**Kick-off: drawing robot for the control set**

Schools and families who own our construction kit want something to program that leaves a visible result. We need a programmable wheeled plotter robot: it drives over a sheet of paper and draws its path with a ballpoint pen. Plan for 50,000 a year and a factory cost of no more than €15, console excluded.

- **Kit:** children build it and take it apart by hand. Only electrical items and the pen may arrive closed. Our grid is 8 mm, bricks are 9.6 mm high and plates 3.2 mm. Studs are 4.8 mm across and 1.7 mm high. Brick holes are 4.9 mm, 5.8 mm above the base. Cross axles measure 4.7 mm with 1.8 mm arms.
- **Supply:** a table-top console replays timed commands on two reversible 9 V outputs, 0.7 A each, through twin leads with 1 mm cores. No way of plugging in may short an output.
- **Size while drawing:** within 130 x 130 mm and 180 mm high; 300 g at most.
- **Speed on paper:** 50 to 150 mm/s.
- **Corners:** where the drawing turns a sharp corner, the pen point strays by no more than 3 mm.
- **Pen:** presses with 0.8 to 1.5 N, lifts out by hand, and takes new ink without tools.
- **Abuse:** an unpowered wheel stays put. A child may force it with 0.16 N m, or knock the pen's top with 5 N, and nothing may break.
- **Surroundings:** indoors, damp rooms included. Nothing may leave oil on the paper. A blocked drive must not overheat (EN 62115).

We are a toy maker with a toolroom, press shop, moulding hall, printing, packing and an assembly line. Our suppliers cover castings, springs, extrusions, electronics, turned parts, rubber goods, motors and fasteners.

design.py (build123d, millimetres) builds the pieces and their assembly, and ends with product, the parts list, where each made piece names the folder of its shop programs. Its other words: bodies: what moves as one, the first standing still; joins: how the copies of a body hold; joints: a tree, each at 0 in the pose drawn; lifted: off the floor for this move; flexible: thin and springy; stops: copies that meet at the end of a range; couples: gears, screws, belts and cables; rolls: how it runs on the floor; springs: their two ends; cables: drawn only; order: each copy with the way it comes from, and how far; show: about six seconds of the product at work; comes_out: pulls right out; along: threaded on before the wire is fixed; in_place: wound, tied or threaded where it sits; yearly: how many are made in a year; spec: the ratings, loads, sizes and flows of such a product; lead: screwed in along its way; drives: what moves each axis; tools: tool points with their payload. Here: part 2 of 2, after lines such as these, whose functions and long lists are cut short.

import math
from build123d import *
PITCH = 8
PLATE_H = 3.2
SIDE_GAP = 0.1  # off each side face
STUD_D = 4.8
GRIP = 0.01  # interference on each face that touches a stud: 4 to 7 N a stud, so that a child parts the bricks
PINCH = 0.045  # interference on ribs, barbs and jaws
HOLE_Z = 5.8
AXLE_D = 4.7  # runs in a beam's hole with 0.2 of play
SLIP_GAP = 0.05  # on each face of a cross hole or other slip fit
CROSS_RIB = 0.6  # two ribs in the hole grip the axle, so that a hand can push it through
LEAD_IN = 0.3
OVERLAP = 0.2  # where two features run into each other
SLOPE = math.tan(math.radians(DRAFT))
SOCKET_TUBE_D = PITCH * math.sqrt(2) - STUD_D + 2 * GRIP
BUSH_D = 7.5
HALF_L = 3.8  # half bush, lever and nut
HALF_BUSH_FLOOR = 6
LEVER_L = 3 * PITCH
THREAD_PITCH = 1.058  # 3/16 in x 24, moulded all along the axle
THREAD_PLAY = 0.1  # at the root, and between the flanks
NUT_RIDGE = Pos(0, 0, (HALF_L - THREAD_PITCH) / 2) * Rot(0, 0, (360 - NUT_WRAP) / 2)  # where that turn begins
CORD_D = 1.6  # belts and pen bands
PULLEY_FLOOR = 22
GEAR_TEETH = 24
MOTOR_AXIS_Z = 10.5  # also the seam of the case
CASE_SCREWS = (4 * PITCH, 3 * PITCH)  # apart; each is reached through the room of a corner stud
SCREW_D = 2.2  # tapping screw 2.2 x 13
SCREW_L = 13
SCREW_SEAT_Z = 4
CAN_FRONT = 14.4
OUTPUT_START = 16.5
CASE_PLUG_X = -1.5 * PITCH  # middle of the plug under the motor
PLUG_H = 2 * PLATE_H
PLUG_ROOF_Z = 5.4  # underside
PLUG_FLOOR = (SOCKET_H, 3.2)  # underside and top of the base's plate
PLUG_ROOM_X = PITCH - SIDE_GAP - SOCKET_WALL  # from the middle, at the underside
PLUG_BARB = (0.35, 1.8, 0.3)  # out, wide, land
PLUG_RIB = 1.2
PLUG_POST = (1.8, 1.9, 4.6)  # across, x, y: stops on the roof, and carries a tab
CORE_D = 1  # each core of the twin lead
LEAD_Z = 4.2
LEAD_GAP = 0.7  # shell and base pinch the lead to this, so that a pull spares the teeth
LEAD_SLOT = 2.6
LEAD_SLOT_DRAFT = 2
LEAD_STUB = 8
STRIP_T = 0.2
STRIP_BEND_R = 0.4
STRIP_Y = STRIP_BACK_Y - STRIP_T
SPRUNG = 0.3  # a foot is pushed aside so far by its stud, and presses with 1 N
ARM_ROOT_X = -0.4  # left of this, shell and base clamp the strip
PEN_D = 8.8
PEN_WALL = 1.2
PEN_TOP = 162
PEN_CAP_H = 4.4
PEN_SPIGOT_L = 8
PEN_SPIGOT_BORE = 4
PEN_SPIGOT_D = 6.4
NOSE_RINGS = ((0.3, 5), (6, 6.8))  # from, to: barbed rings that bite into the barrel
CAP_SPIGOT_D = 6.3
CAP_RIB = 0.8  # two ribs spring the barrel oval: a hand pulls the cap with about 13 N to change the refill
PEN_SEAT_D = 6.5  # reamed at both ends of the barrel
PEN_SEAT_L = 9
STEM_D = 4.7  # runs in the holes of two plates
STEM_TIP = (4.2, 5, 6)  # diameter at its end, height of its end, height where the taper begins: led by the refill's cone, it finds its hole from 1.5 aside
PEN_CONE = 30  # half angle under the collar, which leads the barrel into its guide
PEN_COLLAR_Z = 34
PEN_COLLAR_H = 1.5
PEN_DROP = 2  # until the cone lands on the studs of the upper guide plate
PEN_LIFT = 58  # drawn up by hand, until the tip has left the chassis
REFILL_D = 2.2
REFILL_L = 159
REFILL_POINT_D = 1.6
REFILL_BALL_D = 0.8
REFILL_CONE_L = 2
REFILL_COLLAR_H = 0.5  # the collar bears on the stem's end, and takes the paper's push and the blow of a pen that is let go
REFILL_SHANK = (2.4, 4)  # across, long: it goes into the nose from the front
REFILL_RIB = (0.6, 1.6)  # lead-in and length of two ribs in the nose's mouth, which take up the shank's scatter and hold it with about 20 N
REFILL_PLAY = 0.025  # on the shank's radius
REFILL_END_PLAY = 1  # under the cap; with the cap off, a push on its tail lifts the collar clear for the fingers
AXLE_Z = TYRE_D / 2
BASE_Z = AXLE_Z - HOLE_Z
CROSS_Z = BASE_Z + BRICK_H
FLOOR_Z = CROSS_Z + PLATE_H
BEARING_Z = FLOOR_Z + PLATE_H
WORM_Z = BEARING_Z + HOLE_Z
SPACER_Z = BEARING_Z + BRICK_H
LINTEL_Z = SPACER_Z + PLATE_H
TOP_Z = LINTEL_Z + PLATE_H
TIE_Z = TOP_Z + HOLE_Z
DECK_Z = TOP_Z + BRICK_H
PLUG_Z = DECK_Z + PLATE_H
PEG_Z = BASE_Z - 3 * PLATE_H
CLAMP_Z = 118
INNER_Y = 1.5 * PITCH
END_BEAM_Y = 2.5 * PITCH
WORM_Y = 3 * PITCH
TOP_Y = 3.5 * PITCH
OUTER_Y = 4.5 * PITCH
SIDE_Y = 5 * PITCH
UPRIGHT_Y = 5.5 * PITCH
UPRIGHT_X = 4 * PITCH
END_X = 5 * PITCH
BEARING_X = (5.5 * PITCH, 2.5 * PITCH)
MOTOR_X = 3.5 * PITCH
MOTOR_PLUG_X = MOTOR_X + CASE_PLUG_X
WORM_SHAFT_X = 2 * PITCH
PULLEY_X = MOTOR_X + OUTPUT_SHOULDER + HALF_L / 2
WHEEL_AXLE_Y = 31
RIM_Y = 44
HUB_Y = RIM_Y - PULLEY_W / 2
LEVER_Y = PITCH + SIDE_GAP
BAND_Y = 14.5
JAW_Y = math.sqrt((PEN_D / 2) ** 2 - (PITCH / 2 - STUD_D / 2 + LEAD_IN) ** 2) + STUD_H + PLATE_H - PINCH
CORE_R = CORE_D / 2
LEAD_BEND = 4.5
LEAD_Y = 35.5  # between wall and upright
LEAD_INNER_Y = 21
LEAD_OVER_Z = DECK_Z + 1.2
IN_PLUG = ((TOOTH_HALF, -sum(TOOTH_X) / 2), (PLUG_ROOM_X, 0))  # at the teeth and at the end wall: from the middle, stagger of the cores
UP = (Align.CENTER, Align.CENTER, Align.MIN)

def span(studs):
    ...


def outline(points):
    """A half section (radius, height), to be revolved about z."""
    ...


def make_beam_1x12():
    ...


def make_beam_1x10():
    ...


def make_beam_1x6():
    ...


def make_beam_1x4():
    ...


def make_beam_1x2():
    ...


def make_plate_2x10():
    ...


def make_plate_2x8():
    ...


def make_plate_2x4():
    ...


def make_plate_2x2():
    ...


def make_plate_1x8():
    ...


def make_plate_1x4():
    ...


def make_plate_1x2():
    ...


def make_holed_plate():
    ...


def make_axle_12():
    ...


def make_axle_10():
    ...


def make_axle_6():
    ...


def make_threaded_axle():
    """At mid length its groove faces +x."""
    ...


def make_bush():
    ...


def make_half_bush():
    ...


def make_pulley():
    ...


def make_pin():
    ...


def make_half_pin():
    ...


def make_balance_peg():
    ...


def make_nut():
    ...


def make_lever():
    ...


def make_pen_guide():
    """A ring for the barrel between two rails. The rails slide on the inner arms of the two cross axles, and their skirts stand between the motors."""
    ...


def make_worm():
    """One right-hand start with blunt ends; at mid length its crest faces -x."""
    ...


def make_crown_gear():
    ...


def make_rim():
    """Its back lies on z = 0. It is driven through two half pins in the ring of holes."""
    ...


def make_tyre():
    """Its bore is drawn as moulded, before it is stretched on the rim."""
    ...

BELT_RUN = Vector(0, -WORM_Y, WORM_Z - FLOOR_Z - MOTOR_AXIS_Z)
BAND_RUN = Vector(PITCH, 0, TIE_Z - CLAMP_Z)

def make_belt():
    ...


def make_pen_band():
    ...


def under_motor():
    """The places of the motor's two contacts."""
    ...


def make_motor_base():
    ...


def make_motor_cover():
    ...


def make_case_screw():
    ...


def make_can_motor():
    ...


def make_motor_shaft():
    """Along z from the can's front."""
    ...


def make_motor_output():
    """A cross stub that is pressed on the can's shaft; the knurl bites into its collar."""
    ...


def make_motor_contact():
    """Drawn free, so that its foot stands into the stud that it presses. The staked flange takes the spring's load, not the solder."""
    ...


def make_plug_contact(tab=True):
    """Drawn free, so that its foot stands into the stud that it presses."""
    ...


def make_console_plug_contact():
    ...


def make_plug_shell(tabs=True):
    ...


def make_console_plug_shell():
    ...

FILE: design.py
def make_plug_base():
    low, high = PLUG_FLOOR
    barb, barb_w, land = PLUG_BARB
    post_d, post_x, post_y = PLUG_POST
    end, tongue = PLUG_ROOM_X - SLIP_GAP, PLUG_ROOF_Z - STRIP_T
    channel, anvil = CORE_D + SLIP_GAP, LEAD_Z - CORE_R
    with BuildPart() as rib:  # clamps the root of a contact, and holds its tongue against the roof
        with BuildSketch(Plane.YZ.offset(-PITCH / 2)):
            Polygon((-STRIP_Y, low), (PLUG_RIB - STRIP_Y, low), (PLUG_RIB - STRIP_Y, tongue), (STRIP_BEND_R - STRIP_Y, tongue), (-STRIP_Y, tongue - STRIP_BEND_R), align=None)
        extrude(amount=PITCH / 2 + ARM_ROOT_X)
    with BuildPart() as piece:
        with BuildSketch(Plane.YZ.offset(end)):  # a tongue closes the shell's slot and pinches the lead
            Trapezoid(LEAD_SLOT - SIDE_GAP, LEAD_Z - LEAD_GAP / 2, 90 - LEAD_SLOT_DRAFT, align=(Align.CENTER, Align.MIN))
        extrude(amount=span(2) / 2 - SIDE_GAP - end)
        with Locations((0, 0, low)):
            Box(2 * end, 2 * (STRIP_Y - SPRUNG), high - low, align=UP)
        with BuildSketch(Plane.YZ):  # a channel centres the lead under the teeth
            half = [(channel + PLUG_RIB, high), (channel + PLUG_RIB, LEAD_Z + CORE_R), (channel + LEAD_IN, LEAD_Z + CORE_R), (channel, LEAD_Z + CORE_R - LEAD_IN), (channel, anvil)]
            Polygon(*half, *[(-y, z) for y, z in reversed(half)], align=None)
        extrude(amount=end, both=True)
        with PolarLocations(0, 2):
            add(rib.part)
            with Locations((post_x, -post_y, high)):
                Cylinder(post_d / 2, PLUG_ROOF_Z - high, align=UP)
        with BuildSketch(Plane.XZ.offset((barb_w - PITCH) / 2), Plane.XZ.offset((PITCH - barb_w) / 2 + barb_w)):
            half = [(PLUG_ROOM_X + barb, low), (PLUG_ROOM_X + barb, low + land), (end, high)]
            Polygon(*half, *[(-x, z) for x, z in reversed(half)], align=None)
        extrude(amount=barb_w, dir=(0, 1, 0))
        Cylinder(SOCKET_TUBE_D / 2, low, align=UP)
        Cylinder(STUD_D / 2 - GRIP, low, align=UP, mode=Mode.SUBTRACT)
    return piece.part


def make_pen_barrel():
    length = PEN_TOP - PEN_CAP_H - PEN_COLLAR_Z - PEN_COLLAR_H
    with BuildPart() as piece:
        with BuildSketch():
            Circle(PEN_D / 2)
            Circle(PEN_D / 2 - PEN_WALL, mode=Mode.SUBTRACT)
        extrude(amount=length)
        with Locations((0, 0, 0), (0, 0, length - PEN_SEAT_L)):
            Cylinder(PEN_SEAT_D / 2, PEN_SEAT_L, align=UP, mode=Mode.SUBTRACT)
    return piece.part


def make_pen_nose():
    """The pen's tip is at its origin."""
    tip_d, tip, taper = STEM_TIP
    ramp, rib_l = REFILL_RIB
    bore, grip = REFILL_SHANK[0] / 2 + REFILL_PLAY, REFILL_SHANK[0] / 2 - PINCH
    cone = PEN_COLLAR_Z - (PEN_D - STEM_D) / 2 / math.tan(math.radians(PEN_CONE))
    shoulder = PEN_COLLAR_Z + PEN_COLLAR_H
    core, crest = PEN_SPIGOT_D / 2, PEN_SEAT_D / 2 + PINCH
    barbs = [(r, shoulder + z) for back, front in NOSE_RINGS for r, z in ((core, back), (crest, back), (crest, front))]
    with BuildPart() as piece:
        revolve(outline([(bore, tip), (tip_d / 2, tip), (STEM_D / 2, taper), (STEM_D / 2, cone), (PEN_D / 2, PEN_COLLAR_Z), (PEN_D / 2, shoulder), (core, shoulder), *barbs,
                         (crest - LEAD_IN, shoulder + PEN_SPIGOT_L), (PEN_SPIGOT_BORE / 2, shoulder + PEN_SPIGOT_L), (PEN_SPIGOT_BORE / 2 - SLOPE * PEN_SPIGOT_L, shoulder),
                         (bore + SLOPE * (cone - tip), cone)]), Axis.Z)
        with BuildSketch(Plane.XY.offset(tip)):
            Rectangle(2 * (bore + OVERLAP), CROSS_RIB)
            Circle(grip, mode=Mode.SUBTRACT)
        extrude(amount=rib_l)
        revolve(outline([(0, tip), (bore + LEAD_IN, tip), (grip, tip + ramp), (0, tip + ramp)]), Axis.Z, mode=Mode.SUBTRACT)
    return piece.part


def make_pen_cap():
    roof = REFILL_L + REFILL_END_PLAY - PEN_TOP + PEN_CAP_H
    root, end, crest = CAP_SPIGOT_D / 2, CAP_SPIGOT_D / 2 - SLOPE * PEN_SPIGOT_L, PEN_SEAT_D / 2 + PINCH
    with BuildPart() as ribs:
        revolve(outline([(end - OVERLAP, 0), (crest, 0), (crest, 1 - PEN_SPIGOT_L), (end - OVERLAP, -PEN_SPIGOT_L)]), Axis.Z)
        with BuildSketch():
            Rectangle(PEN_D, CAP_RIB)
        extrude(amount=-PEN_SPIGOT_L, mode=Mode.INTERSECT)
    with BuildPart() as piece:
        revolve(outline([(0, PEN_CAP_H), (PEN_D / 2 - LEAD_IN - SLOPE * PEN_CAP_H, PEN_CAP_H), (PEN_D / 2 - SLOPE * PEN_CAP_H, PEN_CAP_H - LEAD_IN), (PEN_D / 2, LEAD_IN), (PEN_D / 2 - LEAD_IN, 0),
                         (root, 0), (end, LEAD_IN - PEN_SPIGOT_L), (end - LEAD_IN, -PEN_SPIGOT_L), (PEN_SPIGOT_BORE / 2, -PEN_SPIGOT_L),
                         (PEN_SPIGOT_BORE / 2 - SLOPE * (PEN_SPIGOT_L + roof), roof), (0, roof)]), Axis.Z)
        add(ribs.part)
    return piece.part


def make_refill():
    collar_d, shoulder, _ = STEM_TIP
    shank_d, shank_l = REFILL_SHANK
    with BuildPart() as piece:
        revolve(outline([(0, 0), (REFILL_BALL_D / 2, 0), (REFILL_POINT_D / 2, REFILL_CONE_L), (collar_d / 2, shoulder - REFILL_COLLAR_H), (collar_d / 2, shoulder),
                         (shank_d / 2, shoulder), (shank_d / 2, shoulder + shank_l), (REFILL_D / 2, shoulder + shank_l + LEAD_IN), (REFILL_D / 2, REFILL_L), (0, REFILL_L)]), Axis.Z)
    return piece.part


# The drives repeat after half a turn about the pen: 1 has its motor at -x and its wheel at -y
HALVES = (Rot(0, 0, 0), Rot(0, 0, 180))
SIDES = (-1, 1)
CORNERS = ((-1, -1), (1, 1), (1, -1), (-1, 1))
ACROSS = Rot(0, 0, 90)
TO_END = Rot(0, -90, 0)  # z toward -x
TO_SIDE = Rot(90, 0, 0)  # z toward -y
MOTORS = [half * Pos(-MOTOR_X, 0, FLOOR_Z) * Rot(0, 0, 180) for half in HALVES]
WHEELS = [half * Pos(0, -RIM_Y, AXLE_Z) * TO_SIDE for half in HALVES]
JAWS = [half * Pos(0, -JAW_Y, CLAMP_Z) * TO_SIDE for half in HALVES]
NUT_TURN = (JAW_Y + NUT_RIDGE.position.Z - THREAD_PLAY / 2) / THREAD_PITCH % 1 * 360 - NUT_RIDGE.orientation.Z  # screwed tight against the jaw
PLUGS = [*[at * Pos(CASE_PLUG_X, 0, -PLUG_H) for at in MOTORS],
         *[Pos(UPRIGHT_X, side * WORM_Y, PLUG_Z + level * PLUG_H) * HALVES[1 - level] for level in (0, 1) for side in SIDES]]

if __name__ == "__main__":
    beam_1x12, beam_1x10, beam_1x6, beam_1x4, beam_1x2 = make_beam_1x12(), make_beam_1x10(), make_beam_1x6(), make_beam_1x4(), make_beam_1x2()
    plate_2x10, plate_2x8, plate_2x4, plate_2x2 = make_plate_2x10(), make_plate_2x8(), make_plate_2x4(), make_plate_2x2()
    plate_1x8, plate_1x4, plate_1x2, holed_plate = make_plate_1x8(), make_plate_1x4(), make_plate_1x2(), make_holed_plate()
    axle_12, axle_10, axle_6, threaded_axle = make_axle_12(), make_axle_10(), make_axle_6(), make_threaded_axle()
    bush, half_bush, pin, half_pin, nut, lever, peg = make_bush(), make_half_bush(), make_pin(), make_half_pin(), make_nut(), make_lever(), make_balance_peg()
    pulley, worm, crown_gear, rim, tyre, belt, band = make_pulley(), make_worm(), make_crown_gear(), make_rim(), make_tyre(), make_belt(), make_pen_band()
    motor_base, motor_cover, motor_output, motor_contact = make_motor_base(), make_motor_cover(), make_motor_output(), make_motor_contact()
    can, shaft, case_screw = make_can_motor(), make_motor_shaft(), make_case_screw()
    plug_shell, plug_base, plug_contact = make_plug_shell(), make_plug_base(), make_plug_contact()
    console_plug_shell, console_plug_contact = make_console_plug_shell(), make_console_plug_contact()

    assembly = Compound(children=[
        *[Pos(0, side * y, BASE_Z) * beam_1x12 for y in (OUTER_Y, INNER_Y) for side in SIDES],  # Base beam
        *[Pos(i * UPRIGHT_X, j * END_BEAM_Y, BASE_Z) * beam_1x4 for i, j in CORNERS],  # End beam
        *[Pos(end * END_X, 0, BASE_Z - PLATE_H) * ACROSS * plate_2x8 for end in SIDES],  # Under plate
        *[Pos(end * END_X, 0, BASE_Z - 2 * PLATE_H) * ACROSS * plate_2x4 for end in SIDES],  # Step plate
        *[Pos(end * END_X, 0, PEG_Z) * plate_2x2 for end in SIDES],  # Peg plate
        *[Pos(end * END_X, 0, PEG_Z) * peg for end in SIDES],  # Balance peg
        *[Pos(0, side * OUTER_Y, BASE_Z - PLATE_H) * plate_1x8 for side in SIDES],  # Sill plate
        *[Pos(0, 0, z) * ACROSS * holed_plate for z in (BASE_Z - PLATE_H, CROSS_Z)],  # Guide plate
        *[Pos(end * END_X, 0, CROSS_Z) * ACROSS * plate_2x10 for end in SIDES],  # Cross plate
        *[Pos(i * BEARING_X[1], j * WORM_Y, CROSS_Z) * ACROSS * plate_1x4 for i, j in CORNERS],  # Tie plate
        *[Pos(i * UPRIGHT_X, j * WORM_Y, FLOOR_Z) * plate_2x4 for i, j in CORNERS],  # Floor plate
        *[Pos(i * x, j * WORM_Y, BEARING_Z) * ACROSS * beam_1x2 for x in BEARING_X for i, j in CORNERS],  # Bearing brick
        *[Pos(i * x, j * WORM_Y, SPACER_Z) * ACROSS * plate_1x2 for x in BEARING_X for i, j in CORNERS],  # Spacer plate
        *[Pos(i * UPRIGHT_X, j * TOP_Y, LINTEL_Z) * plate_1x4 for i, j in CORNERS],  # Lintel plate
        *[Pos(0, side * TOP_Y, TOP_Z) * beam_1x10 for side in SIDES],  # Top beam
        *[Pos(i * UPRIGHT_X, j * INNER_Y, TOP_Z) * beam_1x2 for i, j in CORNERS],  # Motor lock brick
        Pos(UPRIGHT_X, 0, DECK_Z) * ACROSS * plate_2x8,  # Deck plate-1
        *[Pos(i * (UPRIGHT_X - HOLE_Z), j * UPRIGHT_Y, WORM_Z) * Rot(0, i * 90, 0) * beam_1x6 for i, j in CORNERS],  # Upright
        *[Pos(i * UPRIGHT_X, j * SIDE_Y, AXLE_Z) * TO_SIDE * Rot(0, 0, 90 * (i < 0)) * pin for i, j in CORNERS],  # Pin
        *[Pos(end * UPRIGHT_X, 0, TIE_Z) * TO_SIDE * axle_12 for end in SIDES],  # Tie axle
        *[Pos(i * UPRIGHT_X, j * OUTER_Y, TIE_Z) * Rot(j * 90, 0, 0) * bush for i, j in CORNERS],  # Bush
        *[half * Pos(end * INNER_Y, -WORM_Y, WORM_Z) * Rot(0, -end * 90, 0) * bush for end in SIDES for half in HALVES],  # Bush
        *[Pos(x, side * y, TIE_Z) * Rot(side * 90, 0, 0) * bush for x, y in ((PITCH, OUTER_Y), (PITCH, END_BEAM_Y), (-PITCH, END_BEAM_Y)) for side in SIDES],  # Bush
        Pos(PITCH, 0, TIE_Z) * TO_SIDE * axle_10,  # Band axle-1
        Pos(-PITCH, 0, TIE_Z) * TO_SIDE * axle_6,  # Guide axle-1
        *[Pos(PITCH - LEVER_L / 2, side * LEVER_Y, TIE_Z) * Rot(-side * 90, 0, 0) * lever for side in SIDES],  # Guide lever
        Pos(0, 0, TIE_Z) * make_pen_guide(),  # Pen guide-1
        *[at * motor_base for at in MOTORS],  # Motor base
        *[at * motor_cover for at in MOTORS],  # Motor cover
        *[at * can for at in MOTORS],  # Can motor
        *[at * Pos(CAN_FRONT, 0, MOTOR_AXIS_Z) * Rot(0, 90, 0) * shaft for at in MOTORS],  # Motor shaft
        *[at * Pos(OUTPUT_START, 0, MOTOR_AXIS_Z) * Rot(0, 90, 0) * motor_output for at in MOTORS],  # Motor output
        *[at * place * motor_contact for place in under_motor() for at in MOTORS],  # Motor contact
        *[at * Pos(i * CASE_SCREWS[0] / 2, j * CASE_SCREWS[1] / 2, SCREW_SEAT_Z) * Rot(180, 0, 0) * case_screw for i, j in CORNERS for at in MOTORS],  # Case screw
        *[half * Pos(-PULLEY_X, 0, FLOOR_Z + MOTOR_AXIS_Z) * TO_END * half_bush for half in HALVES],  # Half bush
        *[half * Plane((-PULLEY_X, 0, FLOOR_Z + MOTOR_AXIS_Z), x_dir=BELT_RUN, z_dir=(1, 0, 0)).location * belt for half in HALVES],  # Belt
        *[half * Pos(-PULLEY_X, -WORM_Y, WORM_Z) * TO_END * pulley for half in HALVES],  # Pulley
        *[half * Pos(-WORM_SHAFT_X, -WORM_Y, WORM_Z) * TO_END * axle_10 for half in HALVES],  # Worm shaft
        *[half * Pos(0, -WORM_Y, WORM_Z) * Rot(0, 90, 0) * worm for half in HALVES],  # Worm
        *[half * Pos(0, -WORM_Y, AXLE_Z) * TO_SIDE * crown_gear for half in HALVES],  # Crown gear
        *[half * Pos(0, side * (PITCH - SIDE_GAP - HALF_L / 2) - WORM_Y, AXLE_Z) * TO_SIDE * half_bush for side in SIDES for half in HALVES],  # Half bush
        *[half * Pos(0, -WHEEL_AXLE_Y, AXLE_Z) * TO_SIDE * axle_6 for half in HALVES],  # Wheel axle
        *[half * Pos(0, -HUB_Y, AXLE_Z) * TO_SIDE * pulley for half in HALVES],  # Wheel hub
        *[at * Pos(side * PITCH, 0, 0) * half_pin for side in SIDES for at in WHEELS],  # Half pin
        *[at * rim for at in WHEELS],  # Rim
        *[at * tyre for at in WHEELS],  # Tyre
        *[at * plug_shell for at in PLUGS[:4]],  # Plug shell
        *[at * console_plug_shell for at in PLUGS[4:]],  # Console plug shell
        *[at * plug_base for at in PLUGS],  # Plug base
        *[at * half * plug_contact for half in HALVES for at in PLUGS[:4]],  # Plug contact
        *[at * half * console_plug_contact for half in HALVES for at in PLUGS[4:]],  # Console plug contact
        Pos(0, 0, PEN_COLLAR_Z + PEN_COLLAR_H) * make_pen_barrel(),  # Pen barrel-1
        Pos(0, 0, 0) * make_pen_nose(),  # Pen nose-1
        Pos(0, 0, PEN_TOP - PEN_CAP_H) * make_pen_cap(),  # Pen cap-1
        Pos(0, 0, 0) * make_refill(),  # Refill-1
        *[at * Rot(180, 0, 0) * holed_plate for at in JAWS],  # Clamp jaw
        *[Pos(side * PITCH, 0, CLAMP_Z) * TO_SIDE * threaded_axle for side in SIDES],  # Threaded axle
        *[Pos(i * PITCH, j * JAW_Y, CLAMP_Z) * Rot(-j * 90, 0, 0) * Rot(0, 0, NUT_TURN) * nut for i, j in CORNERS],  # Nut
        *[at * ACROSS * half_pin for at in JAWS],  # Half pin
        *[Plane((0, side * BAND_Y, CLAMP_Z), x_dir=BAND_RUN, z_dir=(0, 1, 0)).location * band for side in SIDES],  # Pen band
    ])


BLACK, YELLOW, GREY, WHITE = "black plastic", "#e6cf00 plastic", "#a9abab plastic", "#f0f0f0 plastic"
ABS, ACETAL, NYLON = "ABS", "acetal (POM)", "PA6"
CAN_MOTOR = "small brushed DC motor, flat can 20 x 15 x 30, knurled 1.5 mm shaft, 9 V, 4100 rpm, 0.7 A stalled, with a PTC thermistor in its brush cap"
RATIO = GEAR_TEETH * (PULLEY_FLOOR + CORD_D) / (HALF_BUSH_FLOOR + CORD_D)
EFFICIENCY = 0.15  # all dry, at a friction of 0.25: the worm with its thrust face and journals 0.18, belt and axles 0.83
MOTOR_LOADED, MOTOR_RPM = 0.0045, 4100  # N m, unloaded
BELT_L = 88  # stretched by 13 %, to 0.85 N a strand
BELT_SLIP = 0.0049  # N m at the motor, which would stall at 0.0085: with its wheel blocked it runs on near its rated load
WHEEL_RATED, WHEEL_PEAK = (round(torque * RATIO * EFFICIENCY, 3) for torque in (MOTOR_LOADED, BELT_SLIP))  # a tyre slips on paper at 0.016
WHEEL_FORCED = 0.16  # N m, when a hand turns a wheel against its worm
BAND_L = 128  # stretched by 17 %, to 0.26 N a strand
PEN_FORCE = 1.15
DRIVES = ((1, "right", -1), (2, "left", 1))  # number, name, side
NUMBERED_CORNERS = [(k, 1 + (i > 0), 1 + (j > 0)) for k, (i, j) in enumerate(CORNERS, 1)]  # corner, its end, its side
ABOVE, BELOW = [0, 0, 1], [0, 0, -1]


def moulded(folder, finish, material=ABS, **more):
    return {"folder": folder, "material": material, "finish": finish, **more}


def thread(male, start, end):
    return {"male": male, "d": AXLE_D, "pitch": THREAD_PITCH, "from": [0, 0, start], "to": [0, 0, end]}


def pressed(one, *others):
    return [[one, other, "press"] for other in others]


def copies(piece, *numbers):
    return [f"{piece}-{n}" for n in numbers]


def put(names, way=ABOVE, travel=20):
    return {"put": [names] if isinstance(names, str) else names, "from": way, "travel": travel}


def twin_lead(*points):
    """Both cores of a lead. Each point: place, direction, and the step from there to one core."""
    return [{"d": CORE_D, "finish": "black rubber",
             "through": [["frame", list(Vector(at) + core * Vector(apart)), list(Vector(way).normalized())] for at, way, apart in points]} for core in SIDES]


def leaving_plug(side, z, way):
    """Out through the end of a plug on the deck. Each core is drawn from the first of the two teeth that pierce it"""
    y, z = side * WORM_Y, z + LEAD_Z
    return [((UPRIGHT_X + way * x, y, z), (way, 0, 0), (stagger, CORE_R, 0)) for x, stagger in IN_PLUG]


def down_to_motor(side):
    """Down the outside of a wall, in between the black plates, and into the plug under the motor."""
    mouth, low, z, apart = side * (MOTOR_PLUG_X + PITCH), FLOOR_Z - CORE_R - OVERLAP, FLOOR_Z - PLUG_H + LEAD_Z, side * CORE_R
    x = mouth + side * LEAD_BEND
    return [((x, side * LEAD_Y, low + LEAD_BEND), (0, 0, -1), (apart, 0, 0)),
            ((x, side * (LEAD_Y - LEAD_BEND), low), (0, -side, 0), (apart, 0, 0)),
            ((x, side * INNER_Y, low), (0, -side, 0), (apart, 0, 0)),
            ((x, side * LEAD_BEND, z), (0, -side, 0), (apart, 0, 0)),
            ((mouth, 0, z), (-side, 0, 0), (0, -apart, 0)),
            *[((side * (MOTOR_PLUG_X + inside), 0, z), (-side, 0, 0), (-side * stagger, -apart, 0)) for inside, stagger in reversed(IN_PLUG)]]


RIGHT_LEAD = [  # along the inside of the top beam, then over it behind the upright
    *leaving_plug(-1, PLUG_Z, -1),
    ((UPRIGHT_X - PITCH - LEAD_STUB, -WORM_Y, PLUG_Z + LEAD_Z), (-1, 0, 0), (0, CORE_R, 0)),
    ((LEAD_BEND, -LEAD_INNER_Y, LEAD_OVER_Z), (-1, 0, 0), (0, CORE_R, 0)),
    ((LEAD_BEND - UPRIGHT_X, -LEAD_INNER_Y, LEAD_OVER_Z), (-1, 0, 0), (0, CORE_R, 0)),
    ((-UPRIGHT_X, -LEAD_INNER_Y - LEAD_BEND, LEAD_OVER_Z), (0, -1, 0), (-CORE_R, 0, 0)),
    ((-UPRIGHT_X, -TOP_Y - STUD_D / 2, LEAD_OVER_Z), (0, -1, 0), (-CORE_R, 0, 0)),
    ((-UPRIGHT_X - BUSH_D / 2 - 2 * CORE_D, -LEAD_Y, TIE_Z), (0, 0, -1), (-CORE_R, 0, 0)),
    *down_to_motor(-1)]
LEFT_LEAD = [  # in a loop over the top beam
    *leaving_plug(1, PLUG_Z, -1),
    ((UPRIGHT_X - PITCH, WORM_Y, PLUG_Z + LEAD_Z), (-1, 0, 0), (0, CORE_R, 0)),
    ((UPRIGHT_X - PITCH - LEAD_STUB, LEAD_Y - LEAD_BEND, PLUG_Z + LEAD_Z - CORE_D), (0, 2, -1), (CORE_R, 0, 0)),
    ((UPRIGHT_X - PITCH - LEAD_BEND, LEAD_Y, DECK_Z - CORE_D), (1, 0, -2), (CORE_R, 0, 0)),
    *down_to_motor(1)]
LONG_LEADS = [[*leaving_plug(side, PLUG_Z + PLUG_H, 1),
               ((UPRIGHT_X + PITCH + LEAD_STUB, side * WORM_Y, PLUG_Z + PLUG_H + LEAD_Z), (1, 0, 0), (0, CORE_R, 0))] for side in SIDES]

product = {
    "name": "Two-wheeled drawing robot",
    "yearly": 50000,
    "pieces": {
        "Base beam": moulded("beam_1x12", BLACK),
        "End beam": moulded("beam_1x4", BLACK),
        "Top beam": moulded("beam_1x10", YELLOW),
        "Upright": moulded("beam_1x6", YELLOW),
        "Bearing brick": moulded("beam_1x2", YELLOW),
        "Motor lock brick": moulded("beam_1x2", BLACK),
        "Cross plate": moulded("plate_2x10", BLACK),
        "Under plate": moulded("plate_2x8", BLACK),
        "Deck plate": moulded("plate_2x8", YELLOW),
        "Step plate": moulded("plate_2x4", BLACK),
        "Floor plate": moulded("plate_2x4", YELLOW),
        "Peg plate": moulded("plate_2x2", BLACK),
        "Sill plate": moulded("plate_1x8", YELLOW),
        "Tie plate": moulded("plate_1x4", BLACK),
        "Lintel plate": moulded("plate_1x4", YELLOW),
        "Spacer plate": moulded("plate_1x2", YELLOW),
        "Guide plate": moulded("holed_plate", BLACK),
        "Clamp jaw": moulded("holed_plate", BLACK),
        "Tie axle": moulded("axle_12", BLACK, ACETAL),
        "Band axle": moulded("axle_10", BLACK, ACETAL),
        "Worm shaft": moulded("axle_10", BLACK, ACETAL),
        "Guide axle": moulded("axle_6", BLACK, ACETAL),
        "Wheel axle": moulded("axle_6", BLACK, ACETAL),
        "Threaded axle": moulded("threaded_axle", BLACK, ACETAL, threads=[thread(True, -span(4) / 2, span(4) / 2)]),
        "Nut": moulded("nut", GREY, NYLON, threads=[thread(False, (HALF_L - THREAD_PITCH) / 2, (HALF_L + THREAD_PITCH) / 2)]),
        "Bush": moulded("bush", GREY, ACETAL),
        "Half bush": moulded("half_bush", GREY, ACETAL),  # acetal doesn't swell in damp air, so the ribs keep their grip
        "Pin": moulded("pin", BLACK, ACETAL),
        "Half pin": moulded("half_pin", GREY, ACETAL),
        "Balance peg": moulded("balance_peg", GREY, ACETAL),
        "Guide lever": moulded("lever", GREY),
        "Pen guide": moulded("pen_guide", BLACK, ACETAL),
        "Pulley": moulded("pulley", GREY),
        "Wheel hub": moulded("pulley", GREY),
        "Worm": moulded("worm", BLACK, ACETAL),
        "Crown gear": moulded("crown_gear", GREY, NYLON),
        "Rim": moulded("rim", WHITE),
        "Tyre": moulded("tyre", "black rubber", "rubber NR"),
        "Motor base": moulded("motor_base", GREY, set=True),
        "Motor cover": moulded("motor_cover", GREY),
        "Motor output": moulded("motor_output", BLACK, ACETAL),
        "Motor contact": {"folder": "motor_contact", "material": "phosphor bronze", "finish": "nickel", "flexible": True},
        "Case screw": {"bought": f"TAPPING {SCREW_D}x{SCREW_L}"},
        "Plug shell": moulded("plug_shell", BLACK),
        "Console plug shell": moulded("console_plug_shell", BLACK),
        "Plug base": moulded("plug_base", BLACK),
        "Plug contact": {"folder": "plug_contact", "material": "phosphor bronze", "finish": "nickel", "flexible": True},
        "Console plug contact": {"folder": "console_plug_contact", "material": "phosphor bronze", "finish": "nickel", "flexible": True},
        "Pen barrel": {"folder": "pen_barrel", "material": ABS, "finish": BLACK},
        "Pen nose": moulded("pen_nose", BLACK, ACETAL),
        "Pen cap": moulded("pen_cap", BLACK),
        "Refill": {"bought": f"ballpoint stick refill {REFILL_D} x {REFILL_L} with a shouldered point", "material": "brass", "finish": "nickel", "grams": 2},
        "Can motor": {"bought": CAN_MOTOR, "material": "steel", "finish": "zinc steel", "grams": 32},
        "Motor shaft": {"bought": CAN_MOTOR, "material": "steel", "finish": "steel", "grams": 0.3},
        "Belt": {"bought": f"round rubber drive belt 1.6 mm, 60 Shore A, endless, {BELT_L} long", "material": "rubber", "finish": "white", "grams": 0.2, "flexible": True},
        "Pen band": {"bought": f"round silicone rubber band 1.6 mm, 30 Shore A, endless, {BAND_L} long", "material": "silicone", "finish": "white", "grams": 0.3, "flexible": True},
    },
    "bodies": {
        "frame": ["Base beam-1"],  # also the guide levers, which can swing up about the band axle and lie on the motor by their weight
        **{f"{name} wheel": [f"Wheel axle-{n}", f"Crown gear-{n}", f"Wheel hub-{n}", f"Rim-{n}", f"Tyre-{n}", *copies("Half bush", n + 2, n + 4), *copies("Half pin", n, n + 2)] for n, name, _ in DRIVES},
        **{f"{name} worm": [f"Worm shaft-{n}", f"Worm-{n}", f"Pulley-{n}", *copies("Bush", n + 4, n + 6)] for n, name, _ in DRIVES},
        **{f"{name} rotor": [f"Motor shaft-{n}", f"Motor output-{n}", f"Half bush-{n}"] for n, name, _ in DRIVES},
        "pen": ["Pen barrel-1", "Pen nose-1", "Pen cap-1", "Refill-1", *copies("Clamp jaw", 1, 2), *copies("Threaded axle", 1, 2), *copies("Nut", 1, 2, 3, 4), *copies("Half pin", 5, 6)],
    },
    # Studs and cross holes are pushed together and pulled apart by hand; the uprights keep the stack shut. Each worm slides on its shaft between two bushes.
    # The nuts draw the clamp's jaws onto the pen, which the jaws' studs grip at the height that sets the pen force.
    "joins": [
        *[join for k, end, side in NUMBERED_CORNERS for join in (
            *pressed(f"Under plate-{end}", f"Base beam-{side + 2}", f"End beam-{k}"),
            *pressed(f"Cross plate-{end}", f"Base beam-{side}", f"Base beam-{side + 2}", f"End beam-{k}"),
            *pressed(f"Tie plate-{k}", f"Base beam-{side}", f"Base beam-{side + 2}", f"End beam-{k}"),
            *pressed(f"Floor plate-{k}", f"Cross plate-{end}", f"Tie plate-{k}", *copies("Bearing brick", k, k + 4)),
            *pressed(f"Spacer plate-{k}", f"Bearing brick-{k}", f"Lintel plate-{k}"),
            *pressed(f"Spacer plate-{k + 4}", f"Bearing brick-{k + 4}", f"Lintel plate-{k}"),
            *pressed(f"Top beam-{side}", f"Lintel plate-{k}"),
            *pressed(f"Motor base-{end}", f"Tie plate-{k}"),
            *pressed(f"Motor lock brick-{k}", f"Motor cover-{end}"),
            *pressed(f"Bush-{k}", f"Tie axle-{end}"),
            [f"Pin-{k}", f"Base beam-{side}", "snap"], [f"Pin-{k}", f"Upright-{k}", "snap"])],
        *[join for n in (1, 2) for join in (
            *pressed(f"Step plate-{n}", f"Under plate-{n}", f"Peg plate-{n}"),
            *pressed(f"Balance peg-{n}", f"Peg plate-{n}"),
            *pressed(f"Sill plate-{n}", f"Base beam-{n}"),
            *pressed(f"Guide plate-{n}", *copies("Base beam", 3, 4)),
            *pressed(f"Motor base-{n}", f"Cross plate-{n}", f"Plug shell-{n}"),  # this plug is also cemented in, by its two plain studs
            *[join for contact in copies("Motor contact", n, n + 2) for join in ([f"Motor base-{n}", contact, "stake"], [contact, f"Can motor-{n}", "solder"])],
            *pressed(f"Motor output-{n}", f"Motor shaft-{n}", f"Half bush-{n}"),
            *pressed(f"Worm shaft-{n}", f"Pulley-{n}", *copies("Bush", n + 4, n + 6)),
            *pressed(f"Wheel axle-{n}", f"Crown gear-{n}", f"Wheel hub-{n}", *copies("Half bush", n + 2, n + 4)),
            *pressed(f"Wheel hub-{n}", *copies("Half pin", n, n + 2)),
            *[[pin_copy, f"Rim-{n}", "snap"] for pin_copy in copies("Half pin", n, n + 2)],
            *pressed(f"Tyre-{n}", f"Rim-{n}"),
            *pressed("Band axle-1", f"Guide lever-{n}", *copies("Bush", n + 8, n + 10)),
            *pressed("Guide axle-1", f"Guide lever-{n}", f"Bush-{n + 12}"),
            *pressed("Deck plate-1", f"Top beam-{n}", f"Plug base-{n + 2}"),
            *pressed(f"Plug base-{n + 4}", f"Plug shell-{n + 2}"),
            *pressed(f"Half pin-{n + 4}", f"Clamp jaw-{n}"),
            [f"Clamp jaw-{n}", "Pen barrel-1", "clamp"])],
        *pressed("Deck plate-1", *copies("Motor lock brick", 2, 3)),
        *[[f"Plug base-{n}", f"Plug shell-{n}", "snap"] for n in range(1, 5)],
        *[[f"Plug base-{n + 4}", f"Console plug shell-{n}", "snap"] for n in (1, 2)],
        *pressed("Pen barrel-1", "Pen nose-1", "Pen cap-1"),
        *pressed("Pen nose-1", "Refill-1"),
    ],
    "joints": [  # axles and worm shafts run dry in the bricks' holes
        *[{"name": f"{name} wheel", "type": "hinge", "on": "frame", "moves": f"{name} wheel", "at": [0, side * OUTER_Y, AXLE_Z], "axis": [0, 1, 0]} for _, name, side in DRIVES],
        *[{"name": f"{name} worm", "type": "hinge", "on": "frame", "moves": f"{name} worm", "at": [0, side * WORM_Y, WORM_Z], "axis": [1, 0, 0]} for _, name, side in DRIVES],
        *[{"name": f"{name} rotor", "type": "hinge", "on": "frame", "moves": f"{name} rotor", "at": [side * (MOTOR_X + CAN_FRONT), 0, FLOOR_Z + MOTOR_AXIS_Z], "axis": [1, 0, 0]} for _, name, side in DRIVES],
        {"name": "pen", "type": "slide", "on": "frame", "moves": "pen", "at": [0, 0, AXLE_Z], "axis": [0, 0, 1], "range": [-PEN_DROP, PEN_LIFT], "comes_out": True, "lifted": True},  # it drops only off the paper, and comes out once the bands are unhooked
    ],
    "stops": [{"joint": "pen", "at": -PEN_DROP, "between": ["Pen nose-1", "Guide plate-2"]}],
    "couples": [  # listed from the wheel back; the motor drives the worm and the worm the wheel, which can't turn it
        *[{"follows": f"{name} worm", "drive": f"{name} wheel", "ratio": -GEAR_TEETH, "between": [f"Worm-{n}", f"Crown gear-{n}"]} for n, name, _ in DRIVES],
        *[{"follows": f"{name} rotor", "drive": f"{name} worm", "between": [f"Half bush-{n}", f"Pulley-{n}"], "belt": f"Belt-{n}"} for n, name, _ in DRIVES],
    ],
    "drives": [{"joint": f"{name} wheel", "by": [f"Can motor-{n}", f"Motor shaft-{n}"], "rated": WHEEL_RATED, "peak": WHEEL_PEAK,
                "speed": round(6 * MOTOR_RPM / RATIO), "brake": False} for n, name, _ in DRIVES],  # the speed is unloaded; the worm holds a stopped wheel
    "tools": [{"on": "Refill-1", "at": [0, 0, 0], "payload_kg": 0}],  # the pen is the only load
    "springs": [{"copy": f"Pen band-{n}", "from": ["pen", [0, side * BAND_Y, CLAMP_Z]], "to": ["frame", [PITCH, side * BAND_Y, TIE_Z]]} for n, _, side in DRIVES],
    "rolls": {"along": [1, 0, 0], "wheels": [[f"{name} wheel", f"Tyre-{n}"] for n, name, _ in DRIVES]},
    # Supply: two reversible 9 V outputs of the console (six C cells, an H-bridge each, 0.7 A at stall); it holds the overcurrent protection, and its stop key cuts both.
    # The console stands on the table and is left out: each long lead runs on to it, but is drawn only to just beside its plug on the deck
    # Right motor: long lead, plug 5, plug 3, short lead, plug 1, motor contacts 1 and 3. Left motor: plugs 6, 4 and 2, contacts 2 and 4.
    # A blocked wheel lets its belt slip; a blocked motor is cut off by its thermistor. The robot carries no board, brake, encoder or sensor.
    "cables": [core for lead in (RIGHT_LEAD, LEFT_LEAD, *LONG_LEADS) for core in twin_lead(*lead)],
    # The leads have no steps: each is laid in its plug's channel and pierced as the base snaps in, and a short one is laid in before the floor plates cover it
    "order": [
        put(copies("Under plate", 1, 2)),
        # Gears, worms and bushes are threaded on their axle in the open, and the bricks that carry it go on last
        *[step for n, _, side in DRIVES for step in (
            {"group": f"axle {n}", "steps": [
                put(f"Wheel axle-{n}"), put(f"Crown gear-{n}", [0, -side, 0], 25), put(f"Half bush-{n + 2}", [0, side, 0], 30), put(f"Half bush-{n + 4}", [0, -side, 0], 15),
                put(f"Base beam-{n}", [0, side, 0], 25), put(f"Base beam-{n + 2}", [0, -side, 0], 15)]},
            put(f"@axle {n}", travel=30))],
        *[put(f"End beam-{k}") for k in (1, 2, 3, 4)],
        put(copies("Step plate", 1, 2), BELOW),
        put(copies("Peg plate", 1, 2), BELOW),
        put(copies("Balance peg", 1, 2), BELOW),
        put([*copies("Sill plate", 1, 2), "Guide plate-1"], BELOW),
        put([*copies("Cross plate", 1, 2), *copies("Tie plate", 1, 2, 3, 4), "Guide plate-2"]),
        *[{"group": f"plug {n}", "steps": [put(f"Plug shell-{n}"), put(copies("Plug contact", n, n + 4), BELOW, 10), put(f"Plug base-{n}", BELOW, 10)]} for n in range(1, 5)],
        *[{"group": f"plug {n + 4}", "steps": [put(f"Console plug shell-{n}"), put(copies("Console plug contact", n, n + 2), BELOW, 10), put(f"Plug base-{n + 4}", BELOW, 10)]} for n in (1, 2)],

        *[step for n, _, side in DRIVES for step in (
            {"group": f"motor {n}", "steps": [
                put(f"Motor base-{n}"), put(copies("Motor contact", n, n + 2), travel=15), put([f"Can motor-{n}", f"Motor shaft-{n}"]),
                put(f"Motor output-{n}", [side, 0, 0], 10), put(f"Motor cover-{n}"), put(copies("Case screw", *range(n, 9, 2)), BELOW), put(f"@plug {n}", BELOW, 10)]},
            put(f"@motor {n}", travel=40))],
        put(copies("Floor plate", 1, 2, 3, 4)),
        *[step for n, _, side in DRIVES for step in (
            {"group": f"worm {n}", "steps": [
                put(f"Worm shaft-{n}"), put(f"Bush-{n + 4}", [-side, 0, 0], 45), put(f"Worm-{n}", [-side, 0, 0], 35), put(f"Bush-{n + 6}", [-side, 0, 0]),
                put(f"Bearing brick-{n + 6}", [-side, 0, 0], 10), put(f"Bearing brick-{n + 4}", [side, 0, 0], 45), put(f"Bearing brick-{n}", [side, 0, 0])]},
            put(f"@worm {n}"))],
        put(copies("Bearing brick", 3, 4)),
        put(copies("Spacer plate", *range(1, 9))),
        put(copies("Lintel plate", 1, 2, 3, 4)),
        put(copies("Motor lock brick", 1, 2, 3, 4)),
        {"group": "top", "steps": [
            put("Band axle-1"), put("Guide lever-1", [0, -1, 0], 35), put("Guide axle-1", [0, 1, 0]), put("Pen guide-1", [0, 1, 0], 50), put("Guide lever-2", [0, 1, 0], 35),
            {"put": copies("Pen band", 1, 2), "in_place": "threaded"},  # they hang slack on the band axle, and are hooked on their pins once the pen is in
            *[put(names, [0, side, 0], 25) for n, _, side in DRIVES for names in (copies("Bush", n + 10, n + 12), f"Top beam-{n}", f"Bush-{n + 8}")]]},
        put("@top"),
        *[put(f"Tie axle-{n}", [0, -1, 0], 90) for n in (1, 2)],
        *[put(copies(piece, *corners), [0, side, 0]) for corners, side in (((1, 3), -1), ((2, 4), 1)) for piece in ("Bush", "Pin", "Upright")],
        put("Deck plate-1"),
        *[put(f"@plug {n}") for n in range(3, 7)],
        *[step for n, _, side in DRIVES for step in (
            put([f"Half bush-{n}", f"Pulley-{n}"], [side, 0, 0], 10),
            {"put": [f"Belt-{n}"], "in_place": "opened"},  # it is endless, and is stretched over both pulleys from outside
            {"group": f"wheel {n}", "steps": [put(f"Rim-{n}"), put(f"Tyre-{n}", [0, side, 0], 15), put(copies("Half pin", n, n + 2), [0, -side, 0], 10), put(f"Wheel hub-{n}", [0, -side, 0], 10)]},
            put(f"@wheel {n}", [0, side, 0]))],
        {"group": "pen", "steps": [
            put("Pen nose-1"), put("Pen barrel-1", travel=10), put("Refill-1", BELOW, REFILL_L), put("Pen cap-1", travel=10),
            put("Clamp jaw-1", [0, -1, 0]), put("Clamp jaw-2", [0, 1, 0]), put(copies("Threaded axle", 1, 2), [0, -1, 0], 30),
            *[{**put(f"Nut-{k}", [0, j, 0], 10), "lead": THREAD_PITCH, "at": [i * PITCH, 0, CLAMP_Z]} for k, (i, j) in enumerate(CORNERS, 1)],
            put("Half pin-5", [0, -1, 0], 10), put("Half pin-6", [0, 1, 0], 10)]},
        put("@pen", travel=70),
    ],
    "show": [
        {"move": {"pen": 15}, "seconds": 0.6},
        {"move": {"pen": 0}, "seconds": 0.6},
        {"move": {"roll": 160}, "seconds": 2, "steady": True},
        {"move": {"roll": 60}, "seconds": 1.3, "steady": True},
        {"move": {"roll": 180}, "seconds": 1.5, "steady": True},
    ],
    "spec": {"grams": 260, "volts": 9, "size": [112, 114, 162],
             "loads": [*[{"joint": f"{name} wheel", "newton_metres": WHEEL_FORCED} for _, name, _ in DRIVES], {"on": "Refill-1", "newtons": PEN_FORCE, "way": ABOVE, "at": [0, 0, 0]}]},
}
